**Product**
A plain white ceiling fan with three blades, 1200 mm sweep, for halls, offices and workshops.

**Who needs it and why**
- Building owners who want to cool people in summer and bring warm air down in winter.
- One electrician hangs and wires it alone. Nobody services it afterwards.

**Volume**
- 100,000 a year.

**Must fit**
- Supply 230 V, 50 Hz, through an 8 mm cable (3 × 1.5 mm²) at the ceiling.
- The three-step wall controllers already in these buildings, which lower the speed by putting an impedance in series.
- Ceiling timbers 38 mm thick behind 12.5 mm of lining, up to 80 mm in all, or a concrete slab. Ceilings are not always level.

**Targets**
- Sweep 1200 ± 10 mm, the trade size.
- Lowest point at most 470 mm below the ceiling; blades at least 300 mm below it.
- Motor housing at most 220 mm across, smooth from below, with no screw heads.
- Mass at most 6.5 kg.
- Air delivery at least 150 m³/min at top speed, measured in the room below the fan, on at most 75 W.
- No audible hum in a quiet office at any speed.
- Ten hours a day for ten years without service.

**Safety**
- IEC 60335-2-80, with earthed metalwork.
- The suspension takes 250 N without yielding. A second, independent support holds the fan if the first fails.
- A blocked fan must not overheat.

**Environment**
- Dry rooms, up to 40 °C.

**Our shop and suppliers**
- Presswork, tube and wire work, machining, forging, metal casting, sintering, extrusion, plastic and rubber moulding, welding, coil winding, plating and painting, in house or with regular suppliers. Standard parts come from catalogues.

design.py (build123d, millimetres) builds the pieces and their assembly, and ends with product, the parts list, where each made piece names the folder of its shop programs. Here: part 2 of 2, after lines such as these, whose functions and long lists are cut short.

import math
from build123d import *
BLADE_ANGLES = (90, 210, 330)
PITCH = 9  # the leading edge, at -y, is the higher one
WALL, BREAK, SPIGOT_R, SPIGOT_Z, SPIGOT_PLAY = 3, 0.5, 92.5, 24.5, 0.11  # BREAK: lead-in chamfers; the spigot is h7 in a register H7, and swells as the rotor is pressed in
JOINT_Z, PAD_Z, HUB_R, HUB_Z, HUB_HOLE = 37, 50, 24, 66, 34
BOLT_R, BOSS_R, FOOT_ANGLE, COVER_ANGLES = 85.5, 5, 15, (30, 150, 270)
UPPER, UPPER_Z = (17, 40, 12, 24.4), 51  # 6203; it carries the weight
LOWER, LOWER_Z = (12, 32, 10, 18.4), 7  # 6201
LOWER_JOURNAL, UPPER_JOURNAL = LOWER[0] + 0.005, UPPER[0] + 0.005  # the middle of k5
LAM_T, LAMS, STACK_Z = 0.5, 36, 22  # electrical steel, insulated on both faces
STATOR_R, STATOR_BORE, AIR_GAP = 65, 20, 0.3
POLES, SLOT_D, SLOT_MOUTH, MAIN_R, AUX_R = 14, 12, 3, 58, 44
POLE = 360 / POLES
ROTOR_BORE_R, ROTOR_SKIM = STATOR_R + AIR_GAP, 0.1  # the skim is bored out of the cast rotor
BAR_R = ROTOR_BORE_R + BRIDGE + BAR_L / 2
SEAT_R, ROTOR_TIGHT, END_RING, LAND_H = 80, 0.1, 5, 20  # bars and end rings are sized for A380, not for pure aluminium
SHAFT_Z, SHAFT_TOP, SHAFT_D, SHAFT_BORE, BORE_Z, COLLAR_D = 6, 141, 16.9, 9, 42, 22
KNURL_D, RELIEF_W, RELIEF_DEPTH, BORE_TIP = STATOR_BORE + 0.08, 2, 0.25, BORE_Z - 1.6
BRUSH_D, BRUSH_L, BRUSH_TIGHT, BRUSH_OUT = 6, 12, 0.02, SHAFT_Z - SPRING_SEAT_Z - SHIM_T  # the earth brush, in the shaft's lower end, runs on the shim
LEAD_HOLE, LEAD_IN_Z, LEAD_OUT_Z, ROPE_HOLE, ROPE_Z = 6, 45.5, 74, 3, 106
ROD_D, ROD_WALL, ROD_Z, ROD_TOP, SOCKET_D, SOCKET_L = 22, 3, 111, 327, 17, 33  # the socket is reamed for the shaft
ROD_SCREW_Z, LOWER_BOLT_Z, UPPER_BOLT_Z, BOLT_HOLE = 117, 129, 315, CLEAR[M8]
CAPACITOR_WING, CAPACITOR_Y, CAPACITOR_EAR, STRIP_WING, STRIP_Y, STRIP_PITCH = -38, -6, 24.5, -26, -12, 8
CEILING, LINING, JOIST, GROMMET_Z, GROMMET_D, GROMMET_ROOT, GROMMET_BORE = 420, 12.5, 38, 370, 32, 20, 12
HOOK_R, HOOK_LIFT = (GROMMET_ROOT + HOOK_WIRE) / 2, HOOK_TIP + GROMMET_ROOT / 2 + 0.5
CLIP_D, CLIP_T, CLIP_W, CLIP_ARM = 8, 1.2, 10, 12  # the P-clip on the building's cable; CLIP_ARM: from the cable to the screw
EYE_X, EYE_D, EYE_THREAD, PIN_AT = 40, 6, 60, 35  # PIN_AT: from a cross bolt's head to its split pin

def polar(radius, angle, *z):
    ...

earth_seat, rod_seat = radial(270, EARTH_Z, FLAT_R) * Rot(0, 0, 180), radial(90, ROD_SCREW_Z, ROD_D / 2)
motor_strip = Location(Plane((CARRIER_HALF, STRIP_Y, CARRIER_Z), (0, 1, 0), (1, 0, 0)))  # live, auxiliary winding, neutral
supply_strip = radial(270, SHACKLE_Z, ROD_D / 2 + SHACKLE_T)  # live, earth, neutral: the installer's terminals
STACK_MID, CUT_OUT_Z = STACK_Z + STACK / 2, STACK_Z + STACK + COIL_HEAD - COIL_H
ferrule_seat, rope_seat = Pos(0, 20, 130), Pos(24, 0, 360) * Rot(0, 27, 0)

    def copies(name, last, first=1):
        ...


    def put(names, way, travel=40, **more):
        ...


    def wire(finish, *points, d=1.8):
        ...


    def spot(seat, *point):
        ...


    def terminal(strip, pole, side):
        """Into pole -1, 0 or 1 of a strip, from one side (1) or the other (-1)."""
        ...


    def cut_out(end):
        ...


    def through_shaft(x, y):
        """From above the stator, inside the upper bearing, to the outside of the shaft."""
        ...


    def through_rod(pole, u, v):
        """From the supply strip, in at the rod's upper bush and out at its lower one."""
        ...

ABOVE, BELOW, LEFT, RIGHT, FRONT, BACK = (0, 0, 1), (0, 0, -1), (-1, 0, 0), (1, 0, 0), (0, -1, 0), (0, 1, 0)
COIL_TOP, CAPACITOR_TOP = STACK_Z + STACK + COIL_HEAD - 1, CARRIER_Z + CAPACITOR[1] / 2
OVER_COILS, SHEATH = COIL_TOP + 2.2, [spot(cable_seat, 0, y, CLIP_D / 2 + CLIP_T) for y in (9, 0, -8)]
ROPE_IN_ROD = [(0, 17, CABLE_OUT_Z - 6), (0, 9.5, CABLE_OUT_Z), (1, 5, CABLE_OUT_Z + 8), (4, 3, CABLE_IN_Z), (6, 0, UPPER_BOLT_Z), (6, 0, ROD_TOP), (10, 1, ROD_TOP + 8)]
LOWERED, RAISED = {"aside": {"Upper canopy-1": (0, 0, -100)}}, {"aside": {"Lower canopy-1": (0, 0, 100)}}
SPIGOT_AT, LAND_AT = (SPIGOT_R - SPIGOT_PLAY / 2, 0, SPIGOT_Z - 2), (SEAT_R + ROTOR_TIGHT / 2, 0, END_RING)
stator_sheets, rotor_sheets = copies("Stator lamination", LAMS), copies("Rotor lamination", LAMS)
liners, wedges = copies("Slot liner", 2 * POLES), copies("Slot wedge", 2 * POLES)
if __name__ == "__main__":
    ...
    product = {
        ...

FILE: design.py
        "bodies": {
            "frame": ["Shaft-1", "Earth brush-1"],
            "rotor": ["Top cover-1", "Bottom cover-1", "Rotor cage-1", *rotor_sheets, "Upper bearing outer ring-1", "Lower bearing outer ring-1",
                      "Wave washer-1", "Shim-1", *copies("Cover screw", 3), *copies("Bracket screw", 6), *copies("Spring washer M5", 9),
                      *copies("Blade bracket", 3), *copies("Blade", 3), *copies("Blade rivet", 9)],
        },
        "joins": [
            *[[sheet, "Shaft-1", "press"] for sheet in stator_sheets],
            *[["Rotor cage-1", sheet, "overmould"] for sheet in rotor_sheets],
            *[["Auxiliary winding-1" if i % 2 else "Main winding-1", name, "tie"] for i, name in enumerate(liners)],
            *[["Auxiliary winding-1" if i % 2 else "Main winding-1", name, "glue"] for i, name in enumerate(wedges)],  # by the varnish
            *[[f"{name} winding-1", sheet, "tie"] for name in ("Main", "Auxiliary") for sheet in (stator_sheets[0], stator_sheets[-1])],
            ["Lacing-1", "Thermal cut-out-1", "tie"],
            ["Lacing-1", "Main winding-1", "tie"],
            ["Rotor cage-1", "Bottom cover-1", "press"],
            ["Upper bearing inner ring-1", "Shaft-1", "press"],
            ["Lower bearing inner ring-1", "Shaft-1", "press"],
            ["Earth brush-1", "Shaft-1", "press"],
            *[[f"Lead {name} bush-1", "Shaft-1", "snap"] for name in ("inlet", "outlet")],
            *[[bush, "Downrod-1", "snap"] for bush in copies("Cable bush", 2)],
            ["Canopy gasket-1", "Downrod-1", "press"],
            ["Hanger grommet-1", "J-hook-1", "rests"],
        ],
        "joints": [{"name": "spin", "type": "hinge", "on": "frame", "moves": "rotor", "at": (0, 0, UPPER_Z), "axis": BELOW}],
        # The supply comes switched from the three-step wall controller, a separate unit
        "cables": [
            wire("white plastic", (5, 40, CEILING), (20, 42, 402), (25, 31, 380), *SHEATH, d=CLIP_D),  # the building's cable, 3 x 1.5 mm2, with slack
            *[wire(f"{colour} plastic", SHEATH[-1], (18, 14, 326 + 2 * pole), (25, 0, 327 + 3 * pole), (23, -13, 336 + 7 * pole), *terminal(supply_strip, pole, 1), d=2.6)
              for pole, colour in enumerate(("brown", "green", "blue"), -1)],
            # Three single cores of 0.75 mm2 are laid through the rod in the works
            wire("brown plastic", *through_rod(-1, 1.3, 0.8), (9, -23, 138), (15, -22, 120), *terminal(motor_strip, -1, 1), d=2.2),
            wire("blue plastic", *through_rod(1, 0, -1.5), (8, -20, 142), (15, -14, 122), (17, -7, 112), *terminal(motor_strip, 1, 1), d=2.2),
            wire("green plastic", *through_rod(0, -1.3, 0.8), (-2, -24, 138), (-1, -20, 116), spot(earth_seat, 13, 0, 1.65), spot(earth_seat, 7, 0, 1.65), d=2.2),
            wire("brown plastic", cut_out(1), polar(49, 335, OVER_COILS), polar(37, 332, OVER_COILS), (20, -22, 47), (6, -21, 46),
                 *through_shaft(1.2, -0.8), (6, -19, 72), *terminal(motor_strip, -1, -1)),
            wire("red plastic", cut_out(-1), polar(49, 300, OVER_COILS), polar(AUX_R, 270 + POLE / 2, COIL_TOP)),  # common end of both windings
            wire("red plastic", cut_out(-1), polar(52, 306, OVER_COILS), polar(MAIN_R - 3, 270 + POLE, COIL_TOP)),
            wire("blue plastic", polar(MAIN_R - 3, 270, COIL_TOP), (0, -49, OVER_COILS), (0, -37, OVER_COILS), (0, -28, 47),
                 *through_shaft(0, 1.2), (8, -12, 72), *terminal(motor_strip, 1, -1)),
            wire("black plastic", polar(AUX_R - 3, 270 - POLE / 2, COIL_TOP), (-5, -28, 46), *through_shaft(-1.2, -0.8), (6, -16, 71), *terminal(motor_strip, 0, -1)),
            wire("black plastic", (-22.5, CAPACITOR_Y - 9, CAPACITOR_TOP), (-21, -16, 110), (0, -26, 112), *terminal(motor_strip, 0, 1)),
            wire("black plastic", (-22.5, CAPACITOR_Y + 9, CAPACITOR_TOP), (-20, -6, 111), (0, -14, 114), (14, -8, 111), *terminal(motor_strip, 1, 1)),
            # The safety rope has its own way through the rod, in a PVC sleeve; the installer draws its upper loop almost taut and clips it
            wire("steel", spot(ferrule_seat, 1, 0, 5), spot(ferrule_seat, 1, 0, -4), (12, 10, 110), *[(x, 0, ROPE_Z) for x in (11, 7, -7, -11)], (-12, 10, 110),
                 spot(ferrule_seat, -1, 0, -4), spot(ferrule_seat, -1, 0, 5), *ROPE_IN_ROD, spot(rope_seat, 0, 1, -14), spot(rope_seat, 0, 1, 14),
                 (EYE_X - 4, 4.5, 390), (EYE_X - 3, 0, 397), (EYE_X - 4, -4.5, 390), spot(rope_seat, 0, -1, 14), spot(rope_seat, 0, -1, -20), d=2),
            wire("clear plastic", *ROPE_IN_ROD, d=3),
        ],
        "order": [
            {"put": ["Shaft-1"]},
            {"group": "stack", "steps": [{"put": stator_sheets[:1]}, *[put(sheet, ABOVE, 5) for sheet in stator_sheets[1:]], put(copies("Stack rivet", 4), ABOVE)]},
            put("@stack", BELOW),
            put("Lead inlet bush-1", FRONT, 10),
            put(liners, ABOVE),
            {"put": ["Auxiliary winding-1"], "in_place": "wound"},
            {"put": ["Main winding-1"], "in_place": "wound"},
            put(wedges, ABOVE),
            put("Thermal cut-out-1", ABOVE),
            {"put": ["Lacing-1"], "in_place": "tied"},
            put(["Upper bearing inner ring-1", "Upper bearing outer ring-1"], ABOVE, 100),
            put(["Lower bearing inner ring-1", "Lower bearing outer ring-1"], BELOW),
            put("Earth brush-1", BELOW),
            {"group": "ring", "steps": [{"put": rotor_sheets[:1]}, *[put(sheet, ABOVE, 5) for sheet in rotor_sheets[1:]], put("Rotor cage-1", ABOVE)]},  # the cage is cast in place
            {"group": "bowl", "steps": [{"put": ["Bottom cover-1"]}, put("@ring", ABOVE), put("Shim-1", ABOVE), put("Wave washer-1", ABOVE)]},
            put("@bowl", BELOW, 50),
            put("Top cover-1", ABOVE, 130),  # both covers slide on by hand, so no force passes through the balls
            put(copies("Spring washer M5", 3), ABOVE),
            put(copies("Cover screw", 3), ABOVE),
            put("Lead outlet bush-1", FRONT),
            put("Earth ring terminal-1", FRONT),
            put("Spring washer M4-3", FRONT),
            put("Earth screw-1", FRONT),
            put("Capacitor bracket-1", BACK, 60),
            put(copies("Spring washer M4", 2), BACK),
            put(copies("Carrier screw", 2), BACK),
            put("Run capacitor-1", LEFT),
            put("Capacitor screw-1", LEFT),
            put(["Terminal strip housing-1", "Terminal strip terminals-1"], RIGHT),
            put(copies("Strip screw", 2), RIGHT),
            {"group": "rod", "steps": [
                {"put": ["Downrod-1"]}, put("Cable bush-1", LEFT), put("Shackle plate-1", FRONT), put("Shackle plate-2", BACK),
                {"group": "roller", "steps": [{"put": ["Hanger grommet-1"]}, put("Grommet sleeve-1", FRONT)]}, put("@roller", ABOVE),
                *[step for i in (2, 3) for step in (put(f"Cross bolt-{i}", FRONT, 50), put(f"Cross bolt nut-{i}", BACK), {"put": [f"Split pin-{i}"], "in_place": "opened"})],
                put(["Terminal strip housing-2", "Terminal strip terminals-2"], FRONT), put(copies("Strip screw", 4, 3), FRONT),
                put("Cable clip-1", BACK), put("Clip screw-1", BACK),
                put("Upper canopy-1", BELOW, 320), put("Lower canopy-1", BELOW, 80), put("Canopy gasket-1", BELOW, 60), put("Cable bush-2", FRONT, **RAISED)]},
            put("@rod", ABOVE, 100),
            put("Cross bolt washer-1", LEFT, **RAISED),
            put("Cross bolt-1", LEFT, 50, **RAISED),
            put("Cross bolt washer-2", RIGHT, **RAISED),
            put("Cross bolt nut-1", RIGHT, **RAISED),
            {"put": ["Split pin-1"], "in_place": "opened"},
            put("Spring washer M4-4", BACK, **RAISED),
            put("Rod screw-1", BACK, **RAISED),
            put("Rope ferrule-1", BACK, **RAISED),
            put("Canopy screw-1", BACK),
            # On site: hook and eye are fixed, and the finished fan is lifted onto the hook
            {"group": "hook", "steps": [{"put": ["J-hook-1"]}, *[put(f"{name}-1", ABOVE, 120) for name in ("Hook nut", "Spring washer M10", "Hook washer")],
                                        *[put(f"{name}-2", ABOVE, 60) for name in ("Hook washer", "Spring washer M10", "Hook nut")]]},
            {"put": ["@hook"], "path": [(0, 0, -HOOK_LIFT), (60, 0, 0)], **LOWERED},
            put("Safety eye-1", ABOVE),
            put("Rope clip-1", RIGHT, **LOWERED),
            put("Canopy screw-2", BACK),
            *[step for i, a in enumerate(BLADE_ANGLES, 1) for step in (
                {"group": f"arm {i}", "steps": [{"put": [f"Blade-{i}"]}, put(f"Blade bracket-{i}", ABOVE),
                                                put(copies("Blade rivet", 3 * i, 3 * i - 2), polar(-math.sin(math.radians(PITCH)), a - 90, -math.cos(math.radians(PITCH))))]},
                put(f"@arm {i}", ABOVE))],
            put(copies("Spring washer M5", 9, 4), ABOVE),
            put(copies("Bracket screw", 6), ABOVE),
        ],
        "show": [{"move": {"spin": 180}, "seconds": 1.5}, {"move": {"spin": 1800}, "seconds": 4.5, "steady": True}],
        "stands": False,
        "mounted": ["J-hook-1", "Safety eye-1", *copies("Hook washer", 2)],
        "carries": [{"on": ["Top cover-1"], "newtons": 250}],  # the suspension's proof load

        "tolerances": {
            "Top cover": {"general": "ISO 2768-mK", "datums": [polar(BOLT_R + 4, COVER_ANGLES[0], JOINT_Z), (SPIGOT_R, 0, SPIGOT_Z)],
                          "features": [{"at": (SPIGOT_R, 0, SPIGOT_Z), "size": "H7"}, {"at": (UPPER[1] / 2, 0, UPPER_Z + 6), "size": "H7", "position": 0.05}]},
            "Bottom cover": {"general": "ISO 2768-mK", "datums": [(SEAT_R + WALL / 2, 0, JOINT_Z), SPIGOT_AT],
                             "features": [{"at": SPIGOT_AT, "size": "h7"}, {"at": (LOWER[1] / 2, 0, LOWER_Z + 5), "size": "H7", "position": 0.05},
                                          {"at": (SEAT_R, 0, STACK_MID), "size": (-0.04, 0), "position": 0.05}]},
            "Rotor cage": {"general": "ISO 2768-mK", "datums": [(BAR_R, 0, -END_RING), LAND_AT], "features": [{"at": LAND_AT, "size": (0, 0.04)}]},
            "Rotor lamination": {"general": "ISO 2768-mK", "features": [{"at": (ROTOR_BORE_R, 0, LAM_T / 2), "size": (-0.055, 0.055), "position": 0.06}]},  # as bored in the cage
            "Stator lamination": {"general": "ISO 2768-mK", "datums": [(STATOR_BORE * 0.75, 0, 0), (STATOR_BORE / 2, 0, LAM_T / 2)],
                                  "features": [{"at": polar(STATOR_R, POLE / 4, LAM_T / 2), "size": (-0.055, 0.055), "position": 0.1}]},
            "Shaft": {"general": "ISO 2768-mK", "datums": [(COLLAR_D / 2 - 1, 0, UPPER_Z), (UPPER_JOURNAL / 2, 0, UPPER_Z + 5)],
                      "features": [*[{"at": (d / 2, 0, z + 5), "size": "js5", "ra": 0.8} for d, z in ((UPPER_JOURNAL, UPPER_Z), (LOWER_JOURNAL, LOWER_Z))],
                                   {"at": (KNURL_D / 2, 0, STACK_MID), "position": 0.05}, {"at": (SHAFT_D / 2, 0, ROD_SCREW_Z), "size": "h9"},
                                   {"at": (BRUSH_D / 2, 0, SHAFT_Z + 5), "size": "H7"}]},
            "Downrod": {"general": "ISO 2768-mK", "features": [{"at": (SOCKET_D / 2, 0, 5), "size": "H9"}]},
        },
        "spec": {"volts": 230, "watts": 65, "rpm": 360, "loads": [{"joint": "spin", "newton_metres": 0.7}]},
    }
